Hand-over from the visit to a builder of small handling machines, who buys gearboxes from catalogues and fits his own 60 mm servo motors.

He needs a one-stage planetary gearbox, 3:1, with an adapter for that motor. We would list it and plan 3,000 a year. Other motors will follow, so the gears should not change with the motor.

**Ratings at the output:** 28 Nm lasting, 45 Nm peak; 400 N across and 500 N along the shaft, at mid-shaft. The motor may burst to 10,000 rpm. Life 20,000 h at 28 Nm and 3,000 motor rpm, both directions.

**Precision:** backlash 12 arc minutes at most; inertia at the motor 0.15 kg cm² at most.

**Machine side, fixed:** spigot 40 h7, 3 mm high; four M5 threads, 8 mm deep, on 52 mm, on the diagonals; plain shaft 14 h7, 30 mm long, tip 35 mm ahead of the mounting face, with an M5 centre thread.

**Motor side, fixed:** plain shaft 14 k6, 30 mm long; pilot 50 j6, 3 mm high; flange 9 mm thick, with holes for M4 on 70 mm.

**Room:** inside the motor's outline, 60 mm square with corners on an 80 mm circle; at most 90 mm from mounting face to motor face. Mass under 1 kg, since the axis often rides on another.

**Surroundings:** IP54 with the motor on; -25 to +90 °C. No regreasing. His fitter mounts the motor with hand keys and will not open the gearbox.

**Money:** list price about €400, so it must cost us no more than €160 to make.

We are a small gear shop. We cannot nitride, and we cannot grind or hone tooth flanks after hardening.

**Design reasoning**

**What the torque asks of a 60 mm body**

With the ring gear fixed and the carrier driving the output, the ratio is one plus ring teeth over sun teeth. For 3:1 the ring needs twice the sun's teeth, and each planet half. So the planets are small, and their bearings are the tight spot.

At 98 % efficiency, which I assume, the input carries 28 / 3 / 0.98 = 9.5 Nm, and 15.3 Nm at the peak.

I choose module 0.5 with 50, 25 and 100 teeth. The ring's tooth roots lie on 51.25 mm, which leaves 4.4 mm of wall inside 60 mm. Module 0.75 with 30, 15 and 60 teeth would also fit, but the planet's roots would lie only 0.43 mm outside its bore. With module 0.5 that wall is 1.37 mm.

The planets orbit at 18.75 mm. Three of them would carry 28 / (3 × 0.01875) = 498 N each, five carry 299 N. In each planet I put 23 loose needles, 1 × 7.8 mm, on a 6.5 mm pin; the set is good for about 4.8 kN. At 3,000 motor rpm a planet turns at 4,000 rpm on its pin. Five planets then give (4800 / 299)^(10/3) million turns, or about 43,000 h. Three would give 8,000 h, and four about 21,000 h with no margin for uneven sharing, so five it is. Sun and ring teeth add up to 150, which five divides, so the planets stand evenly.

At the peak each mesh carries 240 N. Over 8 mm of face that is 240 / (8 × 0.5) = 60 MPa, and with a form and notch factor of about 4.2 the roots see 250 MPa. Bent both ways, case-hardened teeth stand about 600 MPa and the tempered ring's some 400 MPa.

**Teeth that we cannot finish after hardening**

A quenched ring would warp, and we could not correct it. So the ring is 42CrMo4, tempered to 30 HRC first and then broached to size. I estimate 580 MPa on its flanks at rated torque against 750 MPa allowed, still to be tested. The broach asks for teeth that run straight through and seats at both ends wider than the tooth roots.

Sun and planets are 16MnCr5, hobbed, thinly case-hardened, tumbled, and ground at stub or bore true to the teeth. Sending them out for flank grinding would improve noise and backlash, but I leave it out to save cost. The planet's case is only about 0.12 mm deep at the needle raceway, less than needle makers like. A deeper case would harden the small teeth right through.

**Carrier and output bearings**

A carrier with a wall at each end of the planets would hold the pins more stiffly, but needs a second plate, tied to the first between the planets. I hold the pins at one end. At the peak, 480 N acts 4.56 mm from the disc and bends the pin with 81 MPa. In a disc 7.5 mm thick, which grips 7 mm of pin between the chamfers, it prises with 480 / (6.5 × 7) + 6 × 480 × 8.26 / (6.5 × 7²) = 85 MPa. The press fit gives 210 MPa as drawn and about 100 MPa at its loosest. One disc is enough as drawn, but a planet with 1.2 times its share prises with 102 MPa, so pins and holes must be paired by size or their tolerances narrowed. It is forged in one piece with the shaft and cut to five lobes, which saves inertia. Across the lobes it measures 48.5 mm and passes the ring's 49.2 mm tooth tips, so the carrier goes in from behind.

The pins are headed from 100Cr6, hardened, ground and pressed in 0.02 mm tight. Hard stamped washers guide each planet.

The shaft runs in two sealed 6003 ball bearings. An angular contact pair would be stiffer but dearer. A 1.5 mm snap ring parts the outer rings and a 1.4 mm spacer the inner ones, so the circlip and a picked shim hold them preloaded. The front bearing sits partly inside the 40 mm spigot, close to the load. Its 35 mm outside leaves 2.5 mm of spigot round it; the next series for this shaft, 40 mm outside, would leave none.

**Joining thin walls**

Long screws along the ring have no room in a 4 mm wall. The flange's nose is pressed 0.06 mm tight into the ring and bonded. At -25 °C the aluminium shrinks 52 × 11.6e-6 × 45 = 0.027 mm more than the steel, so 0.033 mm remains for tolerances. Two 2 mm spring pins on 56 mm clock the ring and could carry the 45 Nm alone, at 45 / 0.056 = 804 N each, against about 1,400 N in single shear.

The motor adapter is a separate piece, so another motor with the same shaft changes only that. Its nose slides into the ring and centres the sun; four radial M4 screws hold it, with 15.3 / (4 × 0.0265) = 144 N of shear each. A casting would need a die for every motor, so it is cut from square bar. Behind a 3 mm rim it is turned down to a 42 mm waist, which saves 53 g; a full block would put the gearbox over 1 kg once it has the taper rollers named below. The waist leaves 6 mm of wall round the input bearing and 2.8 mm at the corner of the clamp's chamber. Flange and adapter are aluminium: together they weigh about 253 g, and steel would add some 480 g.

**Taking hold of a plain motor shaft**

A sun fixed straight to the motor shaft would save a bearing, but leave the gear chamber open until the motor is on. I use a hollow steel hub in one sealed 6903 bearing. The sun's stub is pressed into its front and closes it; a hardened knurl cuts into the bore and takes the torque.

The hub's slit rear end is squeezed by a clamp ring with one M5 screw. At 9 Nm the screw pulls about 9 kN. The ring pivots at its back, so 9 × 23 / 12 = 17 kN presses across the shaft. With friction of 0.15 on two sides that holds 0.15 × 17,250 × 0.014 = 36 Nm if it presses on two lines only, and about 45 Nm, three times the peak, if the pressure spreads round the shaft. I estimate 620 MPa in the ring, so it is tempered steel, which yields at about 750 MPa.

At 10,000 rpm a 4 g screw standing 11 mm off the axis pulls with 48 N. The ring's back therefore lies off centre to balance lugs and screw. The fitter reaches the screw through a plugged hole in the adapter's side.

**Building it**

The snap ring and spring pins go into the flange, then the ring housing is pressed on. Washers, needles and planets are stacked on their pins, and the pins are pressed into the carrier. With its rear bearing and spacer, the carrier goes in from behind; front bearing, shim and circlip follow. Hub, bearing and sun go into the adapter as one group, then a snap ring and the clamp ring. After 4 g of grease the adapter goes into the ring housing and is screwed. Bearings, needles, retaining rings, spacer, shim, spring pins, screws and plug are bought. There are no cables or hoses. Inside, nothing is serviced; a worn unit is replaced whole.

**Check against the brief**

- **Ratio and torque:** 3:1 met. 28 and 45 Nm are to be tested: tooth roots, pins and joints hold by the sums above, except the loosest pin fits, but the flanks rest on an estimate.
- **Shaft loads:** met for strength, but not for life, as the next point shows. In the shaft's 13.6 mm undercut, 400 N and 45 Nm make about 160 MPa, or 320 MPa with a notch factor of 2; tempered 42CrMo4 yields at 650 MPa or more. 500 N puts 10 MPa on the snap ring's groove, where the aluminium yields at about 275 MPa.
- **Life:** the needles reach 43,000 h by the sum above, or about 23,000 h if one planet takes 1.2 times its share, but on so thin a case this is to be tested. The output bearings miss 20,000 h under constant full side load: the front one carries 400 × 35.5 / 11.5 = 1,235 N, and with C near 6 kN lasts about 1,900 h at 1,000 rpm, and less with thrust. For 20,000 h the side load must average about 180 N or less, with little thrust. Using the 12 mm of spare length for a wider span would not close that gap. Before release the pair must become taper roller bearings, chosen for side load and thrust together and set behind the spigot, with a shaft seal in front. Length, mass, friction and cost must then be added up again. None of this is in the drawing yet: it still has the two ball bearings, the front one partly inside the spigot, and no shaft seal.
- **10,000 rpm:** to be tested for heat.
- **Backlash:** half the play of the two meshes together, 0.030 mm, and the needles' 0.010 mm, over the 18.75 mm orbit, give 7 arc minutes as drawn. I expect nearly 10 with hobbing errors; every unit is to be tested.
- **Inertia:** estimated at 0.136 kg cm², to be tested.
- **Room:** met as drawn, with 78 mm between the faces and nothing outside the motor's outline. The smallest common taper rollers for a 17 mm seat, 40 mm outside and 13.25 mm wide, make the pair 6.5 mm longer, and their seal sets it back some 4.5 mm. That makes 89 of the 90 mm, to be checked in the new layout.
- **Mass:** met as drawn, at about 845 g. The taper roller pair weighs about 75 g more, and the seal and the longer flange and shaft add some 55 g. That makes 975 g, to be checked in the new layout; without the adapter's waist it would be about 1,030 g.
- **Machine and motor faces:** met, though the last 2.5 mm of the shaft before its collar is undercut by 0.2 mm. The motor screws have 10 mm of thread.
- **Other motors:** met by a new adapter, for a 14 mm shaft of the same length. Other shafts may need a new hub and clamp ring too, not drawn yet, but no new gears.
- **Motor mounting:** met, with hand keys from outside. A 4 mm key passes the plug's hole, and 9 Nm takes about 130 N on its 70 mm arm.
- **IP54:** to be tested, above all at the motor's face, which has no gasket; if water gets in, the adapter needs one.
- **-25 to +90 °C:** the flange's press fit holds in the cold if the ring's seat is at most 0.023 mm over size, a tolerance still to be set, but the adapter's nose gets 53 × 11.6e-6 × 45 = 0.028 mm looser. When hot, the front output bearing's 0.01 mm press fit in aluminium is lost (35 × 11.6e-6 × 70 = 0.028 mm), and the input bearing's likewise. Before release both must be bonded, like the rear output bearing, and tested for creep and noise.
- **No regreasing:** grease life is to be tested.
- **€160:** not costed, which must be done before release. Unground flanks, plain ball bearings, loose needles and a forged carrier serve it. The taper rollers and their seal will work against it.
- **3,000 a year:** not shown; our machine hours, for 15,000 planets among others, must be worked out.

design.py (build123d, millimetres) builds the pieces and their assembly, and ends with product, the parts list, where each made piece names the folder of its shop programs. Its other words: bodies: what moves as one, the first standing still; joins: how the copies of a body hold; joints: a tree, each at 0 in the pose drawn; flexible: thin and springy; couples: gears, screws, belts and cables; order: each copy with the way it comes from, and how far; show: about six seconds of the product at work; stands: false if it is held, hung or bolted down; mounted: what a wall, door or bench holds; planet: wheels on a carrier; part_of: the larger machine; yearly: how many are made in a year; spec: the ratings, loads, sizes and flows of such a product; tools: tool points with their payload; tolerances: datums, sizes and fits that matter, by piece. Part 1 of 2:

FILE: design.py
"""Planetary servo gearbox, size 60, one stage, 3:1, with an adapter for a 60 mm servo motor.

The motor's shaft is clamped in the input hub, which carries the sun. Five planets roll in the
fixed ring housing and take the carrier, one piece with the output shaft, round at a third of
the speed. The gear chamber takes 4 g of synthetic grease for life.

Coaxial pieces are built along their own z, which points to the motor. In the product that is +y,
with y = 0 on the output mounting face; a piece's -Y is then up. Names that end in _AT are such y.
"""
from math import acos, atan2, cos, hypot, pi, radians, sin, sqrt, tan

from build123d import *


# ---- Outside
BODY = 60
FLANGE_LENGTH = 12.5
RING_LENGTH = 34.5
ADAPTER_LENGTH = 31
CORNER_CIRCLE = 80  # the adapter's corners lie on it
EDGE = 0.4  # broken edges
LEAD_IN = 0.5  # chamfer of seats and spigots
SMALL_LEAD_IN = 0.3
ROOT = 0.4  # radius of turned inside corners
RING_AT = FLANGE_LENGTH
ADAPTER_AT = RING_AT + RING_LENGTH
MOTOR_AT = ADAPTER_AT + ADAPTER_LENGTH

# ---- Metric threads: size: (pitch, tap drill); M8 is the fine thread of the plug
THREADS = {2.5: (0.45, 2.05), 4: (0.7, 3.3), 5: (0.8, 4.2), 8: (1, 7)}
CAP_HEADS = {4: dict(d=7, height=4, socket=3, socket_depth=2.2), 5: dict(d=8.5, height=5, socket=4, socket_depth=2.5)}  # ISO 4762
DRILL_POINT = 118

# ---- Output face, as on size 60 servo gearboxes: spigot 40 h7, 4 x M5 on 52, shaft 14 h7 x 30
SPIGOT_D = 39.99
SPIGOT_HEIGHT = 3
MOUTH_DEPTH = 1.6  # the bore opens to the front with a cone
MOUTH_ANGLE = 30
MOUTH_FLARE = MOUTH_DEPTH * tan(radians(MOUTH_ANGLE))
MOUNT_CIRCLE = 52
MOUNT_THREAD = 5
MOUNT_HOLES = 4
MOUNT_ANGLE = 45
MOUNT_THREAD_DEPTH = 8
MOUNT_DRILL_DEPTH = 10
SHAFT_D = 13.99
SHAFT_LENGTH = 30
SHAFT_REACH = 35
SHAFT_FILLET = 0.8  # undercut at the collar, DIN 509 E
UNDERCUT_WIDTH = 2.5
UNDERCUT_DEPTH = 0.2
UNDERCUT_ANGLE = 15
UNDERCUT_D = SHAFT_D - 2 * UNDERCUT_DEPTH
UNDERCUT_RAMP = UNDERCUT_DEPTH / tan(radians(UNDERCUT_ANGLE))
CENTRE_THREAD = 5  # centre hole DIN 332-D M5
CENTRE_MOUTH_D = 8.1
CENTRE_CONE = 60
CENTRE_NECK_D = 5.3
CENTRE_NECK_DEPTH = 4
CENTRE_THREAD_DEPTH = 12.5
CENTRE_DRILL_DEPTH = 17

# ---- Gears: ratio = 1 + ring teeth / sun teeth
MODULE = 0.5
PRESSURE_ANGLE = 20
SUN_TEETH = 50
PLANET_TEETH = 25
RING_TEETH = SUN_TEETH + 2 * PLANET_TEETH
PLANETS = 5  # the small planets of a 3:1 stage: 300 N on each at the rated torque, 480 N at the peak
FIRST_PLANET = 270  # one planet stands on top
THINNING = 0.012  # off the teeth of planets and ring, for backlash
SUN_THINNING = 0.024  # its mesh also takes up what sun and planets grow in the quench, and the play of the adapter
RATIO = 1 + RING_TEETH / SUN_TEETH
ORBIT = MODULE * (SUN_TEETH + PLANET_TEETH) / 2
SUN_TIP_D = MODULE * (SUN_TEETH + 2)
PLANET_TIP_D = MODULE * (PLANET_TEETH + 2)
RING_TIP_D = MODULE * (RING_TEETH - 1.6)  # short tips clear the planets' root fillets
RING_ROOT_D = MODULE * (RING_TEETH + 2.5)
ROOT_RADIUS = 0.38 * MODULE
OVERRUN = 0.2  # of a tooth's outline past the turned blank
SUN_WIDTH = 8.6
SUN_HOLLOW_D = 20  # saves inertia and evens the section for the quench
SUN_HOLLOW_DEPTH = 6
SUN_HOLLOW_ROOT = 1
PLANET_WIDTH = 8  # a little more than its needles
RING_TEETH_WIDTH = 10.5

# ---- Output bearings: two 6003-2RS C3 back to back, with a snap ring between the outer rings and a thinner spacer between the inner
OUT_BEARING = (17, 35, 10)  # bore, outside, width
OUT_BEARING_LANDS = (22.8, 31)  # outside of the inner ring, outside of the seal
SEAL_RECESS = 0.3
FRONT_BEARING_AT = -1
SEAT_FIT = 0.005  # k5 on the shafts
OUT_SEAT_D = OUT_BEARING[0] + SEAT_FIT
OUT_BORE_D = OUT_BEARING[1] - 0.01  # M7, for the front bearing
NOSE_BORE_D = OUT_BEARING[1] + 0.04  # the ring housing closes it by 0.014 to 0.033; the rear bearing is then bonded in what is left
SNAP_RING = dict(t=1.5, width=2.3, gap=6)  # SB 30 and SB 35, without lugs
SNAP_GROOVE_DEPTH = 0.5
OUT_GROOVE_D = OUT_BEARING[1] + 2 * SNAP_GROOVE_DEPTH
GROOVE_PLAY = 0.1  # a groove is this much wider than its ring
SHIM_BORE = 17.1  # DIN 988 17 x 24
SHIM_D = 24
SHIM_T = 0.5  # picked to hold the inner rings home
SPACER_T = 1.4  # graded for 100 to 300 N of preload: the rated side load then moves the planets by less than 0.02
PRELOAD_SHIFT = (SNAP_RING["t"] - SPACER_T) / 2  # of each inner ring against its outer ring
SNAP_RING_AT = FRONT_BEARING_AT + OUT_BEARING[2]
REAR_BEARING_AT = SNAP_RING_AT + SNAP_RING["t"]
FRONT_INNER_AT = FRONT_BEARING_AT + PRELOAD_SHIFT
REAR_INNER_AT = REAR_BEARING_AT - PRELOAD_SHIFT
SHOULDER_AT = REAR_INNER_AT + OUT_BEARING[2]
SHIM_AT = FRONT_INNER_AT - SHIM_T

# ---- Circlips on the output shaft and the input hub: groove, thickness, width at the back, width at the eyes, lug height, lug width, eye
CLIP = dict(groove=16.2, t=1, back=2.3, ends=2.2, lug=3.4, lug_width=2.9, eye=1.7)  # DIN 471 17 x 1
CLIP_GAP = 0.7
OUT_CLIP_AT = SHIM_AT - CLIP["t"]

# ---- Carrier, pins and planets
SHOULDER_D = 22
SHOULDER_HEIGHT = 0.4  # keeps the disc off the outer ring
RELIEF_WIDTH = 1.5  # run-out for the grinding wheel
RELIEF_DEPTH = 0.2
DISC_T = 7.5
LOBE_D = 11  # the disc is cut to a lobe round each pin, to save inertia
SCALLOP_D = 16  # between the lobes
DISC_D = 2 * ORBIT + LOBE_D  # it passes the ring's teeth
DISH_D = 18
DISH_DEPTH = 1  # left as forged
DISH_FILLET = 2
PIN_D = 6.5  # h5 raceway of the needles
PIN_HOLE_D = PIN_D - 0.02  # ground; the fit presses twice as hard as the peak load prises
PIN_MOUTH = 0.2  # chamfer of the pin holes
PIN_HEAD_D = 8.5  # keeps planet, needles and washers on
PIN_HEAD = 1
PIN_NECK_D = PIN_D - 0.1  # run-out for the grinding wheel under the head
PIN_NECK = 0.8
THRUST_BORE = PIN_D + 0.1
THRUST_D = 10.5
THRUST_T = 0.46  # hard strip, 26 gauge
PLANET_PLAY = 0.2  # along the pin
NEEDLES = 23
NEEDLE_D = 1
NEEDLE_LENGTH = 7.8
PLANET_BORE = PIN_D + 2 * NEEDLE_D + 0.01  # G6 raceway
DISC_AT = SHOULDER_AT + SHOULDER_HEIGHT
DISC_BACK_AT = DISC_AT + DISC_T
PLANET_AT = DISC_BACK_AT + THRUST_T + PLANET_PLAY / 2
REAR_THRUST_AT = PLANET_AT + PLANET_WIDTH + PLANET_PLAY / 2
PIN_LENGTH = REAR_THRUST_AT + THRUST_T - DISC_AT  # under the head; the pins are pressed in until they meet an anvil on the disc's front

# ---- Housing joints: anaerobic compound seals both spigots and the heads of the radial screws
FRONT_SEAT_D = 52
FLANGE_NOSE = 7.5
NOSE_PILOT_D = FRONT_SEAT_D - 0.03  # slides in, so the ring can still turn while the dowels enter
NOSE_LAND_D = FRONT_SEAT_D + 0.06  # pressed in, and still tight at -25 C
NOSE_LAND = 4
NOSE_RAMP = 0.5  # from the pilot up to the land
LAND_END_AT = FLANGE_LENGTH + NOSE_LAND
NOSE_END_AT = FLANGE_LENGTH + FLANGE_NOSE
REAR_SEAT_D = 53
ADAPTER_NOSE_D = REAR_SEAT_D - 0.01  # h6: it slides in, and centres the sun among the planets
ADAPTER_NOSE = 8
ADAPTER_RIM = 3  # covers the end of the ring housing
WAIST_D = 42  # behind the rim, to save mass
WAIST_FOOT_D = 53  # the waist widens to this at 45 degrees, clear of the clamp's chamber
WAIST_END = 12  # the square part begins here, ahead of the plug and the motor's screws
REAR_SEAT_DEPTH = 8.5
SEAT_ROOT = 0.6  # radius at the bottom of both seats
FRONT_SEAT_DEPTH = RING_LENGTH - REAR_SEAT_DEPTH - RING_TEETH_WIDTH
DOWEL = dict(d=2, length=12, wall=0.4)  # two spring pins ISO 8752 clock the ring and share the reaction torque
DOWELS = 2
DOWEL_CIRCLE = 56
DOWEL_PROUD = 7  # they enter the ring 3 ahead of the press fit
FLANGE_DOWEL_DEPTH = DOWEL["length"] - DOWEL_PROUD
RING_DOWEL_DEPTH = DOWEL_PROUD + 0.5
DOWEL_MOUTH_D = 2.5
SPRING_PIN_GRIP = 0.03  # a free pin is 0.3 to 0.5 over its hole
SPRING_PIN_SLOT = 0.3
RADIAL_SCREWS = 4
RADIAL_THREAD = 4
RADIAL_LENGTH = 10
RADIAL_SETBACK = 5  # ahead of the adapter
RADIAL_HEAD = dict(d=8.96, socket=2.5, socket_depth=1.8)  # ISO 10642
RADIAL_SINK = 0.3  # the heads lie this far under the crown of the ring
RADIAL_TURN = 50
RADIAL_HOLE_D = 4.3
RADIAL_THREAD_DEPTH = 8
RADIAL_DRILL_DEPTH = 9.2
RADIAL_SINK_D = RADIAL_HEAD["d"] + 2 * RADIAL_SINK

# ---- Motor face, for a 60 mm servo motor: shaft 14 k6 x 30, pilot 50 j6, 4 x M4 on 70
MOTOR_SHAFT_BORE = 14.02  # F7
MOTOR_SHAFT_LENGTH = 30
PILOT_D = 50.03  # F7
PILOT_DEPTH = 3.5
MOTOR_CIRCLE = 70
MOTOR_THREAD = 4
MOTOR_SCREWS = 4
MOTOR_SCREW_LENGTH = 20
MOTOR_FLANGE = 9.3  # the screws are only started: they stand off by the motor's flange
MOTOR_THREAD_DEPTH = 12
MOTOR_DRILL_DEPTH = 14.5
LOCK_WASHER = dict(bore=3.6, outside=7, t=0.5)  # captive: it is put on before the thread is rolled
MOTOR_SCREW_NECK = 3.5
MOTOR_SCREW_COLLAR = (4.4, 0.4)  # across, high: rolled up under the washer

# ---- Input: sun, hub, bearing 6903-2RS C3 and clamp; with the rest of the train, 0.136 kg cm2
IN_BEARING = (17, 30, 7)
IN_BEARING_LANDS = (20.6, 27.6)
IN_BEARING_AT = 49
IN_SEAT_D = IN_BEARING[0] + SEAT_FIT
IN_BORE_D = IN_BEARING[1] - 0.01  # M7
IN_GROOVE_D = IN_BEARING[1] + 2 * SNAP_GROOVE_DEPTH
THROAT_D = 27.5  # lets the sun and the hub's circlip through
CHAMBER_D = 46  # room for the clamp
CHAMBER_DEPTH = 18.5
HUB_AT = 37.5
HUB_LENGTH = 35
HUB_NOSE_D = 16.9  # the bearing slides over it
HUB_COLLAR_D = 20
HUB_COLLAR_WIDTH = 1.5
HUB_NECK_D = 18  # the clamp ring stops on it
SLEEVE_LENGTH = 11.5
SLITS = 4
SLIT_WIDTH = 1.6
SLIT_LENGTH = 14
STUB_BORE = 12  # H7
STUB_D = STUB_BORE + 0.04  # pressed in at any angle, it closes the hub against the grease
STUB_LENGTH = MOTOR_AT - MOTOR_SHAFT_LENGTH - 0.5 - HUB_AT  # ends short of the motor's shaft
KNURL_LENGTH = 3.5  # the stub's ground end centres the sun; then a straight knurl at its root, case-hardened with the teeth, cuts into the hub and takes the torque
KNURL_RELIEF = 1.1  # between the two
CLAMP_BORE = 16
SLEEVE_D = CLAMP_BORE - 0.02
BEAD_D = CLAMP_BORE + 0.2  # keeps the slack ring on the sleeve, whose fingers spring in to let it on and off
BEAD_ANGLE = 15  # of both its ramps
CLAMP_D = 24  # of its round back
CLAMP_CENTRE = (1.05, -4)  # of the back, which lies off centre and so balances lugs and screw
CLAMP_WIDTH = 10.5
CLAMP_THREAD = 5  # class 12.9; tightened to 9 Nm, it holds three times the peak torque and puts 620 MPa into the ring
CLAMP_SCREW_LENGTH = 16
CLAMP_OFFSET = 11  # of the screw from the centre line
CLAMP_TOP = 15.5  # of the lugs, from the centre line
CLAMP_SEAT = 9.5  # the flat under the screw's head, from the middle of the slit
CLAMP_SEAT_FOOT = 6  # where that flat blends into the back, from the centre line
CLAMP_BLEND = 7
CLAMP_LUG = 6  # the top of the tapped lug, from the middle of the slit
CLAMP_CORNER = 0.5
CLAMP_HOLE_D = 5.3
KEY_THREAD = 2.5  # its dog point runs in a slit of the hub and clocks the clamp ring
KEY_SCREW = dict(length=4, dog=1.5, dog_length=0.75, socket=1.3, socket_depth=1.2)  # ISO 4028
PLUG_THREAD = 8  # closes the key's way to the clamp screw, in the left side
PLUG = dict(length=8, socket=4, socket_depth=4)  # DIN 906: its taper thread seats flush, and is drawn straight
PLUG_THREAD_DEPTH = 15  # through into the chamber
SUN_AT = HUB_AT - SUN_WIDTH
HUB_CLIP_AT = IN_BEARING_AT - CLIP["t"]
IN_SNAP_RING_AT = IN_BEARING_AT + IN_BEARING[2]
CLAMP_AT = HUB_AT + HUB_LENGTH - SLEEVE_LENGTH
CLAMP_SCREW_AT = CLAMP_AT + CLAMP_WIDTH / 2

ON_BASE = (Align.CENTER, Align.CENTER, Align.MIN)
UNDER_TOP = (Align.CENTER, Align.CENTER, Align.MAX)


# ---- Features that several pieces share
def section(*corners):
    """The half section of a round piece, from (diameter, z) corners."""
    with BuildSketch(Plane.XZ) as half:
        with BuildLine():
            Polyline(*[(d / 2, z) for d, z in corners], close=True)
        make_face()
    return half.sketch


def rims(piece, *places):
    """The circular edges about z at these (diameter, z)."""
    rounds = piece.edges().filter_by(GeomType.CIRCLE)
    return [e for d, z in places for e in rounds
            if abs(2 * e.radius - d) < 1e-4 and (e.arc_center - Vector(0, 0, z)).length < 1e-4]


def point_length(d):
    """The length of a drill's point."""
    return d / 2 / tan(radians(DRILL_POINT / 2))


def drilled_hole(d, depth, mouth_d):
    """A hole down from z = 0, with the drill's point and a spotted mouth."""
    with BuildPart(mode=Mode.PRIVATE) as hole:
        revolve(section((0, 0), (mouth_d, 0), (d, -point_length(mouth_d - d)), (d, -depth), (0, -depth - point_length(d))), Axis.Z)
    return hole.part


def tapped_hole(size, depth, drill_depth):
    """A thread down from z = 0, with the drilled hole and its point below."""
    drill_d = THREADS[size][1]
    with BuildPart(mode=Mode.PRIVATE) as hole:
        revolve(section((0, 0), (size, 0), (size, -depth), (drill_d, -depth), (drill_d, -drill_depth),
                        (0, -drill_depth - point_length(drill_d))), Axis.Z)
    return hole.part


def groove_for(at, t):
    """From and to of the groove for a ring that lies between at and at + t."""
    return at - GROOVE_PLAY / 2, at + t + GROOVE_PLAY / 2


def round_about(count, radius, z):
    """Places on a cylinder about z, each with its own z pointing outward."""
    return [Rot(0, 0, 360 * k / count) * Pos(radius, 0, z) * Rot(0, 90, 0) for k in range(count)]


def polar(radius, angle):
    return radius * cos(angle), radius * sin(angle)


def flank(teeth, inner_d, outer_d, thickness, points=5):
    """(radius, angle from the tooth's middle) along an involute flank, from the inside out."""
    pitch_r, pressure = MODULE * teeth / 2, radians(PRESSURE_ANGLE)
    base_r = pitch_r * cos(pressure)
    start = max(base_r, inner_d / 2)
    radii = [start + (outer_d / 2 - start) * (k / (points - 1)) ** 1.5 for k in range(points)]
    involute = lambda a: tan(a) - a
    return [(r, thickness / (2 * pitch_r) + involute(pressure) - involute(acos(base_r / r))) for r in radii]


def toothed(teeth, side, root_d, tip_d, first=0.0):
    """The outline of a spur gear with this flank; arcs through root_d and tip_d join the flanks.
    Its first tooth stands so many pitches from +X."""
    (foot_r, foot), (head_r, head), pitch = side[0], side[-1], 2 * pi / teeth
    with BuildLine() as tooth:
        for way in (-1, 1):
            Spline(*[polar(r, way * a) for r, a in side])
        ThreePointArc(polar(head_r, -head), polar(tip_d / 2, 0), polar(head_r, head))
        ThreePointArc(polar(foot_r, foot), polar(root_d / 2, pitch / 2), polar(foot_r, pitch - foot))
    with BuildSketch() as outline:
        add(Face(Wire([edge.rotate(Axis.Z, (k + first) * 360 / teeth) for k in range(teeth) for edge in tooth.edges()])))
    return outline.sketch


def spur(teeth, thinning):
    """Teeth with round roots; they run out past the turned tip circle."""
    root_d, tip_d = MODULE * (teeth - 2.5), MODULE * (teeth + 2) + OVERRUN
    return toothed(teeth, flank(teeth, root_d + 2 * ROOT_RADIUS, tip_d, pi * MODULE / 2 - thinning), root_d, tip_d)


def ring_flank():
    """The side of a gap in the ring, as far out as the planets' tips reach."""
    return flank(RING_TEETH, RING_TIP_D - OVERRUN, 2 * ORBIT + PLANET_TIP_D, pi * MODULE / 2 + THINNING)


def bead():
    """(diameter, z) corners of the bead at the end of the hub's sleeve."""
    foot, slope = HUB_LENGTH - SLEEVE_LENGTH + CLAMP_WIDTH, 2 * tan(radians(BEAD_ANGLE))
    crest = foot + (BEAD_D - SLEEVE_D) / slope
    return (SLEEVE_D, foot), (BEAD_D, crest), (BEAD_D - slope * (HUB_LENGTH - crest), HUB_LENGTH)


def clamp_corners():
    """Clockwise, from where the clamp ring's outline leaves its round back, over the seat and the lugs, to where it meets the back again."""
    (x, y), radius = CLAMP_CENTRE, CLAMP_D / 2
    lugs = (-CLAMP_SEAT, CLAMP_SEAT_FOOT), (-CLAMP_SEAT, CLAMP_TOP), (CLAMP_LUG, CLAMP_TOP)
    tangents = [polar(radius, atan2(v - y, u - x) + way * acos(radius / hypot(u - x, v - y))) for (u, v), way in ((lugs[0], 1), (lugs[-1], -1))]
    left, right = [(x + u, y + v) for u, v in tangents]
    return left, *lugs, right


def lobe_arcs():
    """The carrier's outline as (start, middle, end, centre) arcs, anticlockwise: a lobe round each pin, then a scallop."""
    half, apart = pi / PLANETS, (LOBE_D + SCALLOP_D) / 2
    scallop_at = ORBIT * cos(half) + sqrt(apart ** 2 - (ORBIT * sin(half)) ** 2)
    touch = lambda pin, scallop: tuple(p + (s - p) * LOBE_D / 2 / apart for p, s in zip(pin, scallop))
    arcs = []
    for angle in (radians(FIRST_PLANET) + 2 * half * k for k in range(PLANETS)):
        pin, next_pin = polar(ORBIT, angle), polar(ORBIT, angle + 2 * half)
        before, after = polar(scallop_at, angle - half), polar(scallop_at, angle + half)
        arcs += [(touch(pin, before), polar(DISC_D / 2, angle), touch(pin, after), pin),
                 (touch(pin, after), polar(scallop_at - SCALLOP_D / 2, angle + half), touch(next_pin, after), after)]
    return arcs


def hexagon(across, z):
    with BuildSketch(Plane.XY.offset(z)) as socket:
        RegularPolygon(across / 2, 6, major_radius=False)
    return socket.sketch


# ---- Made pieces
def make_output_flange():
    """z = 0 is the mounting face. The snap ring's groove parts the two bearing seats."""
    groove_from, groove_to = groove_for(SNAP_RING_AT, SNAP_RING["t"])
    with BuildPart() as flange:
        revolve(section((OUT_BORE_D + 2 * MOUTH_FLARE, -SPIGOT_HEIGHT), (SPIGOT_D, -SPIGOT_HEIGHT), (SPIGOT_D, 0), (BODY, 0),
                        (BODY, FLANGE_LENGTH), (NOSE_LAND_D, FLANGE_LENGTH), (NOSE_LAND_D, LAND_END_AT),
                        (NOSE_PILOT_D, LAND_END_AT + NOSE_RAMP), (NOSE_PILOT_D, NOSE_END_AT),
                        (NOSE_BORE_D, NOSE_END_AT), (NOSE_BORE_D, groove_to), (OUT_GROOVE_D, groove_to),
                        (OUT_GROOVE_D, groove_from), (OUT_BORE_D, groove_from), (OUT_BORE_D, MOUTH_DEPTH - SPIGOT_HEIGHT)), Axis.Z)
        chamfer(rims(flange, (BODY, 0), (NOSE_PILOT_D, NOSE_END_AT), (NOSE_BORE_D, NOSE_END_AT)), LEAD_IN)
        chamfer(rims(flange, (SPIGOT_D, -SPIGOT_HEIGHT)), SMALL_LEAD_IN)
        fillet(rims(flange, (SPIGOT_D, 0), (NOSE_LAND_D, FLANGE_LENGTH)), ROOT)
        mounting_hole = tapped_hole(MOUNT_THREAD, MOUNT_THREAD_DEPTH, MOUNT_DRILL_DEPTH)
        with Locations(Rot(180, 0, 0)), PolarLocations(MOUNT_CIRCLE / 2, MOUNT_HOLES, MOUNT_ANGLE):
            add(mounting_hole, mode=Mode.SUBTRACT)
        dowel_hole = drilled_hole(DOWEL["d"], FLANGE_DOWEL_DEPTH, DOWEL_MOUTH_D)
        with Locations((0, 0, FLANGE_LENGTH)), PolarLocations(DOWEL_CIRCLE / 2, DOWELS):
            add(dowel_hole, mode=Mode.SUBTRACT)
    return flange.part


def make_ring_housing():
    """z = 0 is the face on the flange."""
    teeth_from, teeth_to = FRONT_SEAT_DEPTH, FRONT_SEAT_DEPTH + RING_TEETH_WIDTH
    with BuildPart() as ring:
        revolve(section((FRONT_SEAT_D, 0), (BODY, 0), (BODY, RING_LENGTH), (REAR_SEAT_D, RING_LENGTH),
                        (REAR_SEAT_D, teeth_to), (RING_TIP_D, teeth_to), (RING_TIP_D, teeth_from),
                        (FRONT_SEAT_D, teeth_from)), Axis.Z)
        chamfer(rims(ring, (FRONT_SEAT_D, 0), (REAR_SEAT_D, RING_LENGTH)), LEAD_IN)
        chamfer(rims(ring, (RING_TIP_D, teeth_from), (RING_TIP_D, teeth_to)), SMALL_LEAD_IN)
        fillet(rims(ring, (FRONT_SEAT_D, teeth_from), (REAR_SEAT_D, teeth_to)), SEAT_ROOT)
        with Locations(*round_about(RADIAL_SCREWS, BODY / 2, RING_LENGTH - RADIAL_SETBACK)):
            CounterSinkHole(RADIAL_HOLE_D / 2, RADIAL_SINK_D / 2, (BODY - RING_TIP_D) / 2, 90)
        dowel_hole = drilled_hole(DOWEL["d"], RING_DOWEL_DEPTH, DOWEL_MOUTH_D)
        with Locations(Rot(180, 0, 0)), PolarLocations(DOWEL_CIRCLE / 2, DOWELS):
            add(dowel_hole, mode=Mode.SUBTRACT)
        gaps = toothed(RING_TEETH, ring_flank(), RING_TIP_D - OVERRUN, RING_ROOT_D, first=0.5)
        extrude(gaps, RING_LENGTH, dir=(0, 0, 1), mode=Mode.SUBTRACT)
    return ring.part


def make_motor_adapter():
    """z = 0 is the face on the ring housing; the nose points to -z."""
    seat_from = IN_BEARING_AT - ADAPTER_AT
    groove_from, groove_to = groove_for(IN_SNAP_RING_AT - ADAPTER_AT, SNAP_RING["t"])
    floor, pilot_from = ADAPTER_LENGTH - CHAMBER_DEPTH, ADAPTER_LENGTH - PILOT_DEPTH
    slope_from = WAIST_END - (WAIST_FOOT_D - WAIST_D) / 2
    with BuildPart() as adapter:
        with BuildSketch(Plane.XY.offset(WAIST_END)):
            Rectangle(BODY, BODY)
            Circle(CORNER_CIRCLE / 2, mode=Mode.INTERSECT)
        extrude(amount=ADAPTER_LENGTH - WAIST_END)
        chamfer(adapter.edges().group_by(Axis.Z)[0], EDGE)
        revolve(section((0, 0), (BODY, 0), (BODY, ADAPTER_RIM), (WAIST_D, ADAPTER_RIM), (WAIST_D, slope_from),
                        (WAIST_FOOT_D, WAIST_END), (0, WAIST_END)), Axis.Z)
        chamfer(rims(adapter, (BODY, 0), (BODY, ADAPTER_RIM)), EDGE)
        Cylinder(ADAPTER_NOSE_D / 2, ADAPTER_NOSE, align=UNDER_TOP)
        revolve(section((0, -ADAPTER_NOSE), (THROAT_D, -ADAPTER_NOSE), (THROAT_D, seat_from), (IN_BORE_D, seat_from),
                        (IN_BORE_D, floor), (CHAMBER_D, floor), (CHAMBER_D, pilot_from), (PILOT_D, pilot_from),
                        (PILOT_D, ADAPTER_LENGTH), (0, ADAPTER_LENGTH)), Axis.Z, mode=Mode.SUBTRACT)
        with Locations((0, 0, groove_from)):
            Cylinder(IN_GROOVE_D / 2, groove_to - groove_from, align=ON_BASE, mode=Mode.SUBTRACT)
        chamfer(rims(adapter, (ADAPTER_NOSE_D, -ADAPTER_NOSE), (THROAT_D, -ADAPTER_NOSE), (IN_BORE_D, floor),
                     (PILOT_D, ADAPTER_LENGTH)), LEAD_IN)
        fillet(rims(adapter, (ADAPTER_NOSE_D, 0), (WAIST_D, ADAPTER_RIM), (CHAMBER_D, floor)), ROOT)
        fillet(rims(adapter, (IN_BORE_D, seat_from), (PILOT_D, pilot_from)), ROOT / 2)
        motor_hole = tapped_hole(MOTOR_THREAD, MOTOR_THREAD_DEPTH, MOTOR_DRILL_DEPTH)
        with Locations((0, 0, ADAPTER_LENGTH)), PolarLocations(MOTOR_CIRCLE / 2, MOTOR_SCREWS, MOUNT_ANGLE):
            add(motor_hole, mode=Mode.SUBTRACT)
        radial_hole = tapped_hole(RADIAL_THREAD, RADIAL_THREAD_DEPTH, RADIAL_DRILL_DEPTH)
        with Locations(*round_about(RADIAL_SCREWS, ADAPTER_NOSE_D / 2, -RADIAL_SETBACK)):
            add(radial_hole, mode=Mode.SUBTRACT)
        access_hole = tapped_hole(PLUG_THREAD, PLUG_THREAD_DEPTH, BODY / 2 - CLAMP_OFFSET)
        with Locations(Pos(-BODY / 2, CLAMP_OFFSET, CLAMP_SCREW_AT - ADAPTER_AT) * Rot(0, -90, 0)):
            add(access_hole, mode=Mode.SUBTRACT)
    return adapter.part


def make_carrier_shaft():
    """z = 0 lies in the plane of the mounting face."""
    tip, collar = -SHAFT_REACH, SHAFT_LENGTH - SHAFT_REACH
    undercut, groove_to = collar - UNDERCUT_WIDTH, OUT_CLIP_AT + CLIP["t"] + GROOVE_PLAY
    relief_d, relief_from = OUT_SEAT_D - 2 * RELIEF_DEPTH, SHOULDER_AT - RELIEF_WIDTH
    cone = (CENTRE_MOUTH_D - CENTRE_NECK_D) / 2 / tan(radians(CENTRE_CONE / 2))
    with BuildPart() as carrier:
        revolve(section((0, tip), (SHAFT_D, tip), (SHAFT_D, undercut), (UNDERCUT_D, undercut + UNDERCUT_RAMP),
                        (UNDERCUT_D, collar), (OUT_SEAT_D, collar), (OUT_SEAT_D, SHOULDER_AT),
                        (SHOULDER_D, SHOULDER_AT), (SHOULDER_D + 2 * SHOULDER_HEIGHT, DISC_AT), (0, DISC_AT)), Axis.Z)
        with BuildSketch(Plane.XY.offset(DISC_AT)):
            with BuildLine():
                for start, middle, end, _ in lobe_arcs():
                    ThreePointArc(start, middle, end)
            make_face()
        extrude(amount=DISC_T)
        revolve(section((0, DISC_BACK_AT), (DISH_D + 2 * DISH_DEPTH, DISC_BACK_AT), (DISH_D, DISC_BACK_AT - DISH_DEPTH),
                        (0, DISC_BACK_AT - DISH_DEPTH)), Axis.Z, mode=Mode.SUBTRACT)
        for d, start, end in ((CLIP["groove"], OUT_CLIP_AT, groove_to), (relief_d, relief_from, SHOULDER_AT)):
            revolve(section((d, start), (SHOULDER_D, start), (SHOULDER_D, end), (d, end)), Axis.Z, mode=Mode.SUBTRACT)
        chamfer(rims(carrier, (SHAFT_D, tip)), LEAD_IN)
        chamfer(rims(carrier, (OUT_SEAT_D, collar)), SMALL_LEAD_IN)
        fillet(rims(carrier, (UNDERCUT_D, collar)), SHAFT_FILLET)
        fillet(rims(carrier, (DISH_D, DISC_BACK_AT - DISH_DEPTH)), DISH_FILLET)
        revolve(section((0, tip), (CENTRE_MOUTH_D, tip), (CENTRE_NECK_D, tip + cone),
                        (CENTRE_NECK_D, tip + CENTRE_NECK_DEPTH), (0, tip + CENTRE_NECK_DEPTH + point_length(CENTRE_NECK_D))),
                Axis.Z, mode=Mode.SUBTRACT)
        centre_thread = tapped_hole(CENTRE_THREAD, CENTRE_THREAD_DEPTH, CENTRE_DRILL_DEPTH)
        with Locations(Pos(0, 0, tip) * Rot(180, 0, 0)):
            add(centre_thread, mode=Mode.SUBTRACT)
        with Locations((0, 0, DISC_BACK_AT)), PolarLocations(ORBIT, PLANETS, FIRST_PLANET):
            CounterSinkHole(PIN_HOLE_D / 2, PIN_HOLE_D / 2 + PIN_MOUTH, DISC_T, 90)
    return carrier.part


def make_planet_pin():
    """z = 0 is the end in the carrier."""
    neck_from, top = PIN_LENGTH - PIN_NECK, PIN_LENGTH + PIN_HEAD
    with BuildPart() as pin:
        revolve(section((0, 0), (PIN_D, 0), (PIN_D, neck_from), (PIN_NECK_D, neck_from), (PIN_NECK_D, PIN_LENGTH),
                        (PIN_HEAD_D, PIN_LENGTH), (PIN_HEAD_D, top), (0, top)), Axis.Z)
        chamfer(rims(pin, (PIN_D, 0), (PIN_HEAD_D, top)), SMALL_LEAD_IN)
    return pin.part


def make_planet():
    with BuildPart() as planet:
        Cylinder(PLANET_TIP_D / 2, PLANET_WIDTH, align=ON_BASE)
        Hole(PLANET_BORE / 2)
        chamfer(planet.edges().filter_by(GeomType.CIRCLE), SMALL_LEAD_IN)
        extrude(spur(PLANET_TEETH, THINNING), PLANET_WIDTH, dir=(0, 0, 1), mode=Mode.INTERSECT)
    return planet.part


def make_thrust_washer():
    return plain_ring(THRUST_BORE, THRUST_D, THRUST_T)


def make_sun():
    """z = 0 is the free end of the teeth. The knurl is drawn plain."""
    end, relief_d, relief_from = SUN_WIDTH + STUB_LENGTH, STUB_D - 2 * RELIEF_DEPTH, SUN_WIDTH + KNURL_LENGTH
    with BuildPart() as sun:
        revolve(section((0, SUN_HOLLOW_DEPTH), (SUN_HOLLOW_D, SUN_HOLLOW_DEPTH), (SUN_HOLLOW_D, 0), (SUN_TIP_D, 0),
                        (SUN_TIP_D, SUN_WIDTH), (STUB_D, SUN_WIDTH), (STUB_D, relief_from), (relief_d, relief_from),
                        (relief_d, relief_from + KNURL_RELIEF), (STUB_D, relief_from + KNURL_RELIEF), (STUB_D, end), (0, end)), Axis.Z)
        chamfer(rims(sun, (SUN_TIP_D, 0), (SUN_TIP_D, SUN_WIDTH), (SUN_HOLLOW_D, 0)), SMALL_LEAD_IN)
        chamfer(rims(sun, (STUB_D, end)), LEAD_IN)
        fillet(rims(sun, (STUB_D, SUN_WIDTH)), ROOT)
        fillet(rims(sun, (SUN_HOLLOW_D, SUN_HOLLOW_DEPTH)), SUN_HOLLOW_ROOT)
        extrude(spur(SUN_TEETH, SUN_THINNING), end, dir=(0, 0, 1), mode=Mode.INTERSECT)
    return sun.part


def make_input_hub():
    """z = 0 is the face on the sun. The narrow bore takes the sun's stub, the wide one the motor's shaft."""
    groove_from, groove_to = groove_for(HUB_CLIP_AT - HUB_AT, CLIP["t"])
    collar_from = IN_SNAP_RING_AT - HUB_AT
    collar_to, sleeve_from = collar_from + HUB_COLLAR_WIDTH, HUB_LENGTH - SLEEVE_LENGTH
    relief_d, relief_from = IN_SEAT_D - 2 * RELIEF_DEPTH, collar_from - RELIEF_WIDTH
    with BuildPart() as hub:
        revolve(section((STUB_BORE, 0), (HUB_NOSE_D, 0), (HUB_NOSE_D, groove_from), (CLIP["groove"], groove_from),
                        (CLIP["groove"], groove_to), (IN_SEAT_D, groove_to), (IN_SEAT_D, relief_from),
                        (relief_d, relief_from), (relief_d, collar_from), (HUB_COLLAR_D, collar_from),
                        (HUB_COLLAR_D, collar_to), (HUB_NECK_D, collar_to), (HUB_NECK_D, sleeve_from),
                        (SLEEVE_D, sleeve_from), *bead(), (MOTOR_SHAFT_BORE, HUB_LENGTH),
                        (MOTOR_SHAFT_BORE, STUB_LENGTH), (STUB_BORE, STUB_LENGTH)), Axis.Z)
        chamfer(rims(hub, (HUB_NOSE_D, 0), (STUB_BORE, 0)), LEAD_IN)
        chamfer(rims(hub, (MOTOR_SHAFT_BORE, HUB_LENGTH)), SMALL_LEAD_IN)
        fillet(rims(hub, (HUB_NECK_D, collar_to), (SLEEVE_D, sleeve_from), (MOTOR_SHAFT_BORE, STUB_LENGTH)), ROOT)
        with BuildSketch(Plane.XY.offset(HUB_LENGTH)):
            with PolarLocations(SLEEVE_D / 2, SLITS):
                Rectangle(SLEEVE_D / 2, SLIT_WIDTH)
        extrude(amount=-SLIT_LENGTH, mode=Mode.SUBTRACT)
    return hub.part


def make_clamp_ring():
    """The slit points to +Y; the screw crosses it from -X."""
    screw_line, corners = Pos(0, CLAMP_OFFSET, CLAMP_WIDTH / 2) * Rot(0, -90, 0), clamp_corners()
    with BuildPart() as clamp:
        with BuildSketch() as outline:
            with BuildLine():
                Polyline(*corners)
                ThreePointArc(corners[-1], (CLAMP_CENTRE[0], CLAMP_CENTRE[1] - CLAMP_D / 2), corners[0])
            make_face()
            fillet(outline.vertices().group_by(Axis.Y)[-2], CLAMP_BLEND)
            fillet(outline.vertices().group_by(Axis.Y)[-1], CLAMP_CORNER)
        extrude(amount=CLAMP_WIDTH, dir=(0, 0, 1))
        Hole(CLAMP_BORE / 2)
        chamfer(rims(clamp, (CLAMP_BORE, 0), (CLAMP_BORE, CLAMP_WIDTH)), LEAD_IN)
        with Locations(screw_line):
            Hole(CLAMP_THREAD / 2)
            Cylinder(CLAMP_HOLE_D / 2, CLAMP_SEAT, align=ON_BASE, mode=Mode.SUBTRACT)
        with Locations(Pos(0, 0, CLAMP_WIDTH / 2) * Rot(90, 0, 0)):
            Cylinder(KEY_THREAD / 2, CLAMP_D, align=ON_BASE, mode=Mode.SUBTRACT)
        Box(SLIT_WIDTH, CLAMP_TOP, CLAMP_WIDTH, align=(Align.CENTER, Align.MIN, Align.MIN), mode=Mode.SUBTRACT)
    return clamp.part


# ---- Bought pieces
def plain_ring(bore, outside, t):
    with BuildPart() as ring:
        with BuildSketch():
            Circle(outside / 2)
            Circle(bore / 2, mode=Mode.SUBTRACT)
        extrude(amount=t)
    return ring.part


def make_inner_ring(sizes, lands):
    bore, _, width = sizes
    with BuildPart() as ring:
        Cylinder(lands[0] / 2, width, align=ON_BASE)
        Hole(bore / 2)
        chamfer(rims(ring, (bore, 0), (bore, width)), SMALL_LEAD_IN)
    return ring.part


def make_outer_ring(sizes, lands):
    """With its balls and both seals, whose faces lie a little under the ring's."""
    _, outside, width = sizes
    lip, seal, front, back = lands[0] + 0.1, lands[1], SEAL_RECESS, width - SEAL_RECESS
    with BuildPart() as ring:
        revolve(section((lip, front), (seal, front), (seal, 0), (outside, 0), (outside, width), (seal, width),
                        (seal, back), (lip, back)), Axis.Z)
        chamfer(rims(ring, (outside, 0), (outside, width)), SMALL_LEAD_IN)
    return ring.part


def make_needle_set():
    """The loose needles of one planet."""
    radius = (PIN_D + PLANET_BORE) / 4
    with BuildPart() as needles:
        Cylinder(radius + NEEDLE_D / 10, NEEDLE_LENGTH - NEEDLE_D)
        Hole(radius - NEEDLE_D / 10)
        with PolarLocations(radius, NEEDLES):
            Cylinder(NEEDLE_D / 2, NEEDLE_LENGTH)
    return needles.part


def make_circlip(groove, t, back, ends, lug, lug_width, eye):
    """For a shaft. It tapers from its back to the eyes, which point to -Y."""
    seat_r, eye_r, eye_x = groove / 2, groove / 2 + 0.6 * lug, (CLIP_GAP + lug_width) / 2
    with BuildSketch() as lugs:
        Circle(seat_r + lug)
        Rectangle(CLIP_GAP + 2 * lug_width, seat_r + lug, align=(Align.CENTER, Align.MAX), mode=Mode.INTERSECT)
    with BuildPart() as clip:
        with BuildSketch():
            with Locations((0, (back - ends) / 2)):
                Circle(seat_r + (back + ends) / 2)
            add(lugs.sketch)
            Circle(seat_r, mode=Mode.SUBTRACT)
            Rectangle(CLIP_GAP, groove + lug, align=(Align.CENTER, Align.MAX), mode=Mode.SUBTRACT)
            with Locations(*[(side * eye_x, -sqrt(eye_r ** 2 - eye_x ** 2)) for side in (-1, 1)]):
                Circle(eye / 2, mode=Mode.SUBTRACT)
        extrude(amount=t)
    return clip.part


def make_snap_ring(groove, t, width, gap):
    """For a bore."""
    with BuildPart() as ring:
        with BuildSketch():
            Circle(groove / 2)
            Circle(groove / 2 - width, mode=Mode.SUBTRACT)
            Rectangle(gap, groove, align=(Align.CENTER, Align.MAX), mode=Mode.SUBTRACT)
        extrude(amount=t)
    return ring.part


def make_spring_pin(d, length, wall):
    outside = d + SPRING_PIN_GRIP
    with BuildPart() as pin:
        Cylinder(outside / 2, length, align=ON_BASE)
        chamfer(pin.edges().filter_by(GeomType.CIRCLE), SMALL_LEAD_IN)
        Hole(outside / 2 - wall)
        Box(d, SPRING_PIN_SLOT, length, align=(Align.MIN, Align.CENTER, Align.MIN), mode=Mode.SUBTRACT)
    return pin.part


def make_cap_screw(size, length):
    head = CAP_HEADS[size]
    with BuildPart() as screw:
        Cylinder(head["d"] / 2, head["height"], align=ON_BASE)
        Cylinder(size / 2, length, align=UNDER_TOP)
        chamfer(rims(screw, (head["d"], head["height"]), (size, -length)), EDGE)
        extrude(hexagon(head["socket"], head["height"]), -head["socket_depth"], mode=Mode.SUBTRACT)
    return screw.part


def make_motor_screw():
    with BuildPart() as screw:
        add(make_cap_screw(MOTOR_THREAD, MOTOR_SCREW_LENGTH))
        with Locations((0, 0, -LOCK_WASHER["t"])):
            Cylinder(MOTOR_SCREW_COLLAR[0] / 2, MOTOR_SCREW_COLLAR[1], align=UNDER_TOP)
        revolve(section((MOTOR_SCREW_NECK, 0), (MOTOR_THREAD, 0), (MOTOR_THREAD, -LOCK_WASHER["t"]),
                        (MOTOR_SCREW_NECK, -LOCK_WASHER["t"])), Axis.Z, mode=Mode.SUBTRACT)
    return screw.part


def make_radial_screw():
    head = (RADIAL_HEAD["d"] - RADIAL_THREAD) / 2
    with BuildPart() as screw:
        revolve(section((0, 0), (RADIAL_HEAD["d"], 0), (RADIAL_THREAD, -head), (RADIAL_THREAD, -RADIAL_LENGTH),
                        (0, -RADIAL_LENGTH)), Axis.Z)
        chamfer(rims(screw, (RADIAL_THREAD, -RADIAL_LENGTH)), EDGE)
        extrude(hexagon(RADIAL_HEAD["socket"], 0), -RADIAL_HEAD["socket_depth"], mode=Mode.SUBTRACT)
    return screw.part


def make_set_screw(size, length, socket, socket_depth, dog=0, dog_length=0):
    with BuildPart() as screw:
        Cylinder(size / 2, length - dog_length, align=UNDER_TOP)
        if dog:
            Cylinder(dog / 2, length, align=UNDER_TOP)
        else:
            chamfer(rims(screw, (size, -length)), LEAD_IN)
        extrude(hexagon(socket, 0), -socket_depth, mode=Mode.SUBTRACT)
    return screw.part


# ---- Places
def on_axis(y):
    """A coaxial piece with its z = 0 at y."""
    return Location((0, y, BODY / 2), (-90, 0, 0))


def on_circle(y, circle, count, first=0):
    return [on_axis(y) * Rot(0, 0, first + 360 * k / count) * Pos(circle / 2, 0, 0) for k in range(count)]


def on_pins(y):
    return on_circle(y, 2 * ORBIT, PLANETS, FIRST_PLANET)


def from_left(x):
    """On the line of the clamp screw, facing the left side."""
    return on_axis(CLAMP_SCREW_AT) * Pos(-x, CLAMP_OFFSET, 0) * Rot(0, -90, 0)

RADIAL_PLACES = [on_axis(ADAPTER_AT) * p for p in round_about(RADIAL_SCREWS, BODY / 2 - RADIAL_SINK, -RADIAL_SETBACK)]
KEY_TOP = SLEEVE_D / 2 + KEY_SCREW["length"] - KEY_SCREW["dog_length"]

if __name__ == "__main__":
    planet, pin, thrust_washer = make_planet(), make_planet_pin(), make_thrust_washer()
    needle_set, circlip, dowel = make_needle_set(), make_circlip(**CLIP), make_spring_pin(**DOWEL)
    out_inner, out_outer = make_inner_ring(OUT_BEARING, OUT_BEARING_LANDS), make_outer_ring(OUT_BEARING, OUT_BEARING_LANDS)
    radial_screw, motor_screw = make_radial_screw(), make_motor_screw()
    lock_washer = plain_ring(**LOCK_WASHER)
    motor_places = on_circle(MOTOR_AT + MOTOR_FLANGE, MOTOR_CIRCLE, MOTOR_SCREWS, MOUNT_ANGLE)
    assembly = Compound(children=[
        on_axis(0) * make_output_flange(),  # Output flange-1
        on_axis(RING_AT) * make_ring_housing(),  # Ring housing-1
        on_axis(ADAPTER_AT) * make_motor_adapter(),  # Motor adapter-1
        on_axis(0) * make_carrier_shaft(),  # Carrier shaft-1
        *[place * pin for place in on_pins(DISC_AT)],  # Planet pin
        *[place * Rot(0, 0, 180 / PLANET_TEETH) * planet for place in on_pins(PLANET_AT)],  # Planet
        *[place * needle_set for place in on_pins(PLANET_AT + PLANET_WIDTH / 2)],  # Needle set
        *[place * thrust_washer for place in on_pins(DISC_BACK_AT) + on_pins(REAR_THRUST_AT)],  # Thrust washer
        on_axis(SUN_AT) * make_sun(),  # Sun-1
        on_axis(HUB_AT) * make_input_hub(),  # Input hub-1
        on_axis(CLAMP_AT) * make_clamp_ring(),  # Clamp ring-1
        *[on_axis(y) * out_inner for y in (FRONT_INNER_AT, REAR_INNER_AT)],  # Output bearing inner ring
        *[on_axis(y) * out_outer for y in (FRONT_BEARING_AT, REAR_BEARING_AT)],  # Output bearing outer ring
        on_axis(SNAP_RING_AT) * make_snap_ring(OUT_GROOVE_D, **SNAP_RING),  # Output snap ring-1
        on_axis(REAR_INNER_AT - SPACER_T) * plain_ring(SHIM_BORE, SHIM_D, SPACER_T),  # Bearing spacer-1
        on_axis(SHIM_AT) * plain_ring(SHIM_BORE, SHIM_D, SHIM_T),  # Shim washer-1
        on_axis(OUT_CLIP_AT) * circlip,  # Shaft circlip-1
        on_axis(IN_BEARING_AT) * make_inner_ring(IN_BEARING, IN_BEARING_LANDS),  # Input bearing inner ring-1
        on_axis(IN_BEARING_AT) * make_outer_ring(IN_BEARING, IN_BEARING_LANDS),  # Input bearing outer ring-1
        on_axis(HUB_CLIP_AT) * circlip,  # Hub circlip-1
        on_axis(IN_SNAP_RING_AT) * make_snap_ring(IN_GROOVE_D, **SNAP_RING),  # Input snap ring-1
        from_left(CLAMP_SEAT) * make_cap_screw(CLAMP_THREAD, CLAMP_SCREW_LENGTH),  # Clamp screw-1
        on_axis(CLAMP_SCREW_AT) * Pos(0, -KEY_TOP, 0) * Rot(90, 0, 0) * make_set_screw(KEY_THREAD, **KEY_SCREW),  # Key screw-1
        from_left(BODY / 2) * make_set_screw(PLUG_THREAD, **PLUG),  # Access plug-1
        *[place * dowel for place in on_circle(RING_AT - FLANGE_DOWEL_DEPTH, DOWEL_CIRCLE, DOWELS)],  # Dowel
        *[place * Rot(0, 0, RADIAL_TURN) * radial_screw for place in RADIAL_PLACES],  # Radial screw
        *[place * lock_washer for place in motor_places],  # Lock washer
        *[place * Pos(0, 0, LOCK_WASHER["t"]) * motor_screw for place in motor_places],  # Motor screw
    ])


def copies(name, count, first=1):
    return [f"{name}-{k}" for k in range(first, first + count)]


def put(names, way, travel):
    return {"put": [names] if isinstance(names, str) else names, "from": list(way), "travel": travel}


def shank(size, start, end):
    return [{"male": True, "d": size, "pitch": THREADS[size][0], "from": [0, 0, -start], "to": [0, 0, -end]}]


def fit(d, z, size, **more):
    """The band of a round face about a piece's z, on its size as drawn."""
    return {"at": [d / 2, 0, z], "size": size, **more}


FRONT, BACK, LEFT, ABOVE = (0, -1, 0), (0, 1, 0), (-1, 0, 0), (0, 0, 1)
EACH_PLANET = range(1, PLANETS + 1)
RATED_TORQUE, PEAK_TORQUE, EFFICIENCY = 28, 45, 0.98  # N m at the output
RADIAL_LOAD, AXIAL_LOAD = 400, 500  # N at the middle of the shaft
MOTOR_SCREW = f"socket cap screw M{MOTOR_THREAD}x{MOTOR_SCREW_LENGTH} with captive lock washer"
SEAL_BLACK = "#2b2826 plastic"
BLACK_SPRING = {"material": "spring steel", "finish": "blackened steel"}
MID_SHAFT = [0, SHAFT_LENGTH / 2 - SHAFT_REACH, BODY / 2]
PIN_POSITION, SEAT_POSITION = 0.015, 0.02  # zones of the pin holes and of the input bearing's seat

# The gearbox is sold without a motor: it has no drive, supply, cable or sensor of its own.
product = {
    "name": "Planetary servo gearbox, size 60, 3:1, with motor adapter",
    "yearly": 3000,
    "pieces": {
        "Output flange": {"folder": "output_flange", "material": "aluminium 6061-T6", "finish": "aluminium"},
        "Ring housing": {"folder": "ring_housing", "material": "alloy steel 42CrMo4", "finish": "blackened steel"},
        "Motor adapter": {"folder": "motor_adapter", "material": "aluminium 6061-T6", "finish": "aluminium"},
        "Carrier shaft": {"folder": "carrier_shaft", "material": "alloy steel 42CrMo4", "finish": "steel"},
        "Planet pin": {"folder": "planet_pin", "material": "bearing steel 100Cr6", "finish": "steel"},
        "Planet": {"folder": "planet", "material": "case-hardening steel 16MnCr5", "finish": "steel"},
        "Thrust washer": {"folder": "thrust_washer", "material": "spring steel", "finish": "steel"},
        "Sun": {"folder": "sun", "material": "case-hardening steel 16MnCr5", "finish": "steel"},
        "Input hub": {"folder": "input_hub", "material": "alloy steel 42CrMo4", "finish": "steel"},
        "Clamp ring": {"folder": "clamp_ring", "material": "alloy steel 42CrMo4", "finish": "steel"},
        "Needle set": {"bought": f"full complement needle bearing: {NEEDLES} needle rollers DIN 5402 {NEEDLE_D}x{NEEDLE_LENGTH}",
                       "material": "bearing steel 100Cr6", "finish": "steel", "grams": 1.1},
        "Output bearing inner ring": {"bought": "BEARING 6003-2RS C3", "material": "bearing steel 100Cr6", "finish": "steel", "grams": 13},
        "Output bearing outer ring": {"bought": "BEARING 6003-2RS C3", "material": "bearing steel 100Cr6", "finish": SEAL_BLACK, "grams": 26},
        "Input bearing inner ring": {"bought": "BEARING 6903-2RS C3", "material": "bearing steel 100Cr6", "finish": "steel", "grams": 5.5},
        "Input bearing outer ring": {"bought": "BEARING 6903-2RS C3", "material": "bearing steel 100Cr6", "finish": SEAL_BLACK, "grams": 12},
        "Output snap ring": {"bought": "snap ring circlip for bores SB 35x1.5", **BLACK_SPRING, "flexible": True},
        "Input snap ring": {"bought": "snap ring circlip for bores SB 30x1.5", **BLACK_SPRING, "flexible": True},
        "Bearing spacer": {"bought": f"shim washer DIN 988 17x24x{SPACER_T}", "material": "steel DC01", "finish": "steel"},
        "Shim washer": {"bought": "shim washer DIN 988 17x24x0.5", "material": "steel DC01", "finish": "blackened steel"},
        "Shaft circlip": {"bought": "circlip DIN 471 17x1", "material": "spring steel", "finish": "steel", "flexible": True},
        "Hub circlip": {"bought": "circlip DIN 471 17x1", **BLACK_SPRING, "flexible": True},
        "Dowel": {"bought": "slotted spring pin ISO 8752 2x12", **BLACK_SPRING},
        "Clamp screw": {"bought": f"ISO4762 M{CLAMP_THREAD}x{CLAMP_SCREW_LENGTH}", "finish": "blackened steel"},
        "Key screw": {"bought": "set screw with dog point ISO 4028 M2.5x4", "material": "steel C45", "finish": "blackened steel",
                      "threads": shank(KEY_THREAD, 0, KEY_SCREW["length"] - KEY_SCREW["dog_length"])},
        "Access plug": {"bought": "hexagon socket screw plug DIN 906 M8x1", "material": "free-cutting steel 11SMnPb30", "finish": "zinc steel",
                        "threads": shank(PLUG_THREAD, 0, PLUG["length"])},
        "Radial screw": {"bought": f"ISO10642 M{RADIAL_THREAD}x{RADIAL_LENGTH}", "finish": "blackened steel"},
        "Lock washer": {"bought": MOTOR_SCREW, "material": "spring steel", "finish": "zinc steel"},
        "Motor screw": {"bought": MOTOR_SCREW, "material": "bolt steel 23MnB4", "finish": "zinc steel",
                        "threads": shank(MOTOR_THREAD, LOCK_WASHER["t"] + MOTOR_SCREW_COLLAR[1], MOTOR_SCREW_LENGTH)},
    },
    "bodies": {
        "housing": ["Output flange-1", "Ring housing-1", "Motor adapter-1"],
        "carrier": ["Carrier shaft-1", *copies("Planet pin", PLANETS), *copies("Thrust washer", 2 * PLANETS),
                    *copies("Output bearing inner ring", 2), "Bearing spacer-1", "Shim washer-1", "Shaft circlip-1"],
        "sun": ["Sun-1", "Input hub-1", "Input bearing inner ring-1", "Hub circlip-1", "Clamp ring-1", "Clamp screw-1", "Key screw-1"],
        # The needles go round at about 0.6 of their planet's speed, and the thrust washers float
        **{f"planet {k}": [f"Planet-{k}", f"Needle set-{k}"] for k in EACH_PLANET},
    },
    "joins": [
        ["Output flange-1", "Ring housing-1", "press"],  # and bonded with retaining compound
        *[[name, piece, "press"] for name in copies("Dowel", DOWELS) for piece in ("Output flange-1", "Ring housing-1")],
        ["Output bearing outer ring-1", "Output flange-1", "press"],
        ["Output bearing outer ring-2", "Output flange-1", "glue"],  # retaining compound
        *[[f"Output bearing inner ring-{k}", "Carrier shaft-1", "press"] for k in (1, 2)],
        *[[f"Planet pin-{k}", "Carrier shaft-1", "press"] for k in EACH_PLANET],
        ["Sun-1", "Input hub-1", "press"],  # knurled
        ["Input bearing inner ring-1", "Input hub-1", "press"],
        ["Input bearing outer ring-1", "Motor adapter-1", "press"],
        # Circlips and snap rings are sprung into their grooves with pliers
        ["Output snap ring-1", "Output flange-1", "snap"],
        ["Shaft circlip-1", "Carrier shaft-1", "snap"],
        ["Hub circlip-1", "Input hub-1", "snap"],
        ["Input snap ring-1", "Motor adapter-1", "snap"],
        # It is sold slack, held by the bead and the key screw, and is drawn shut on the motor's shaft
        ["Clamp ring-1", "Input hub-1", "clamp"],
    ],
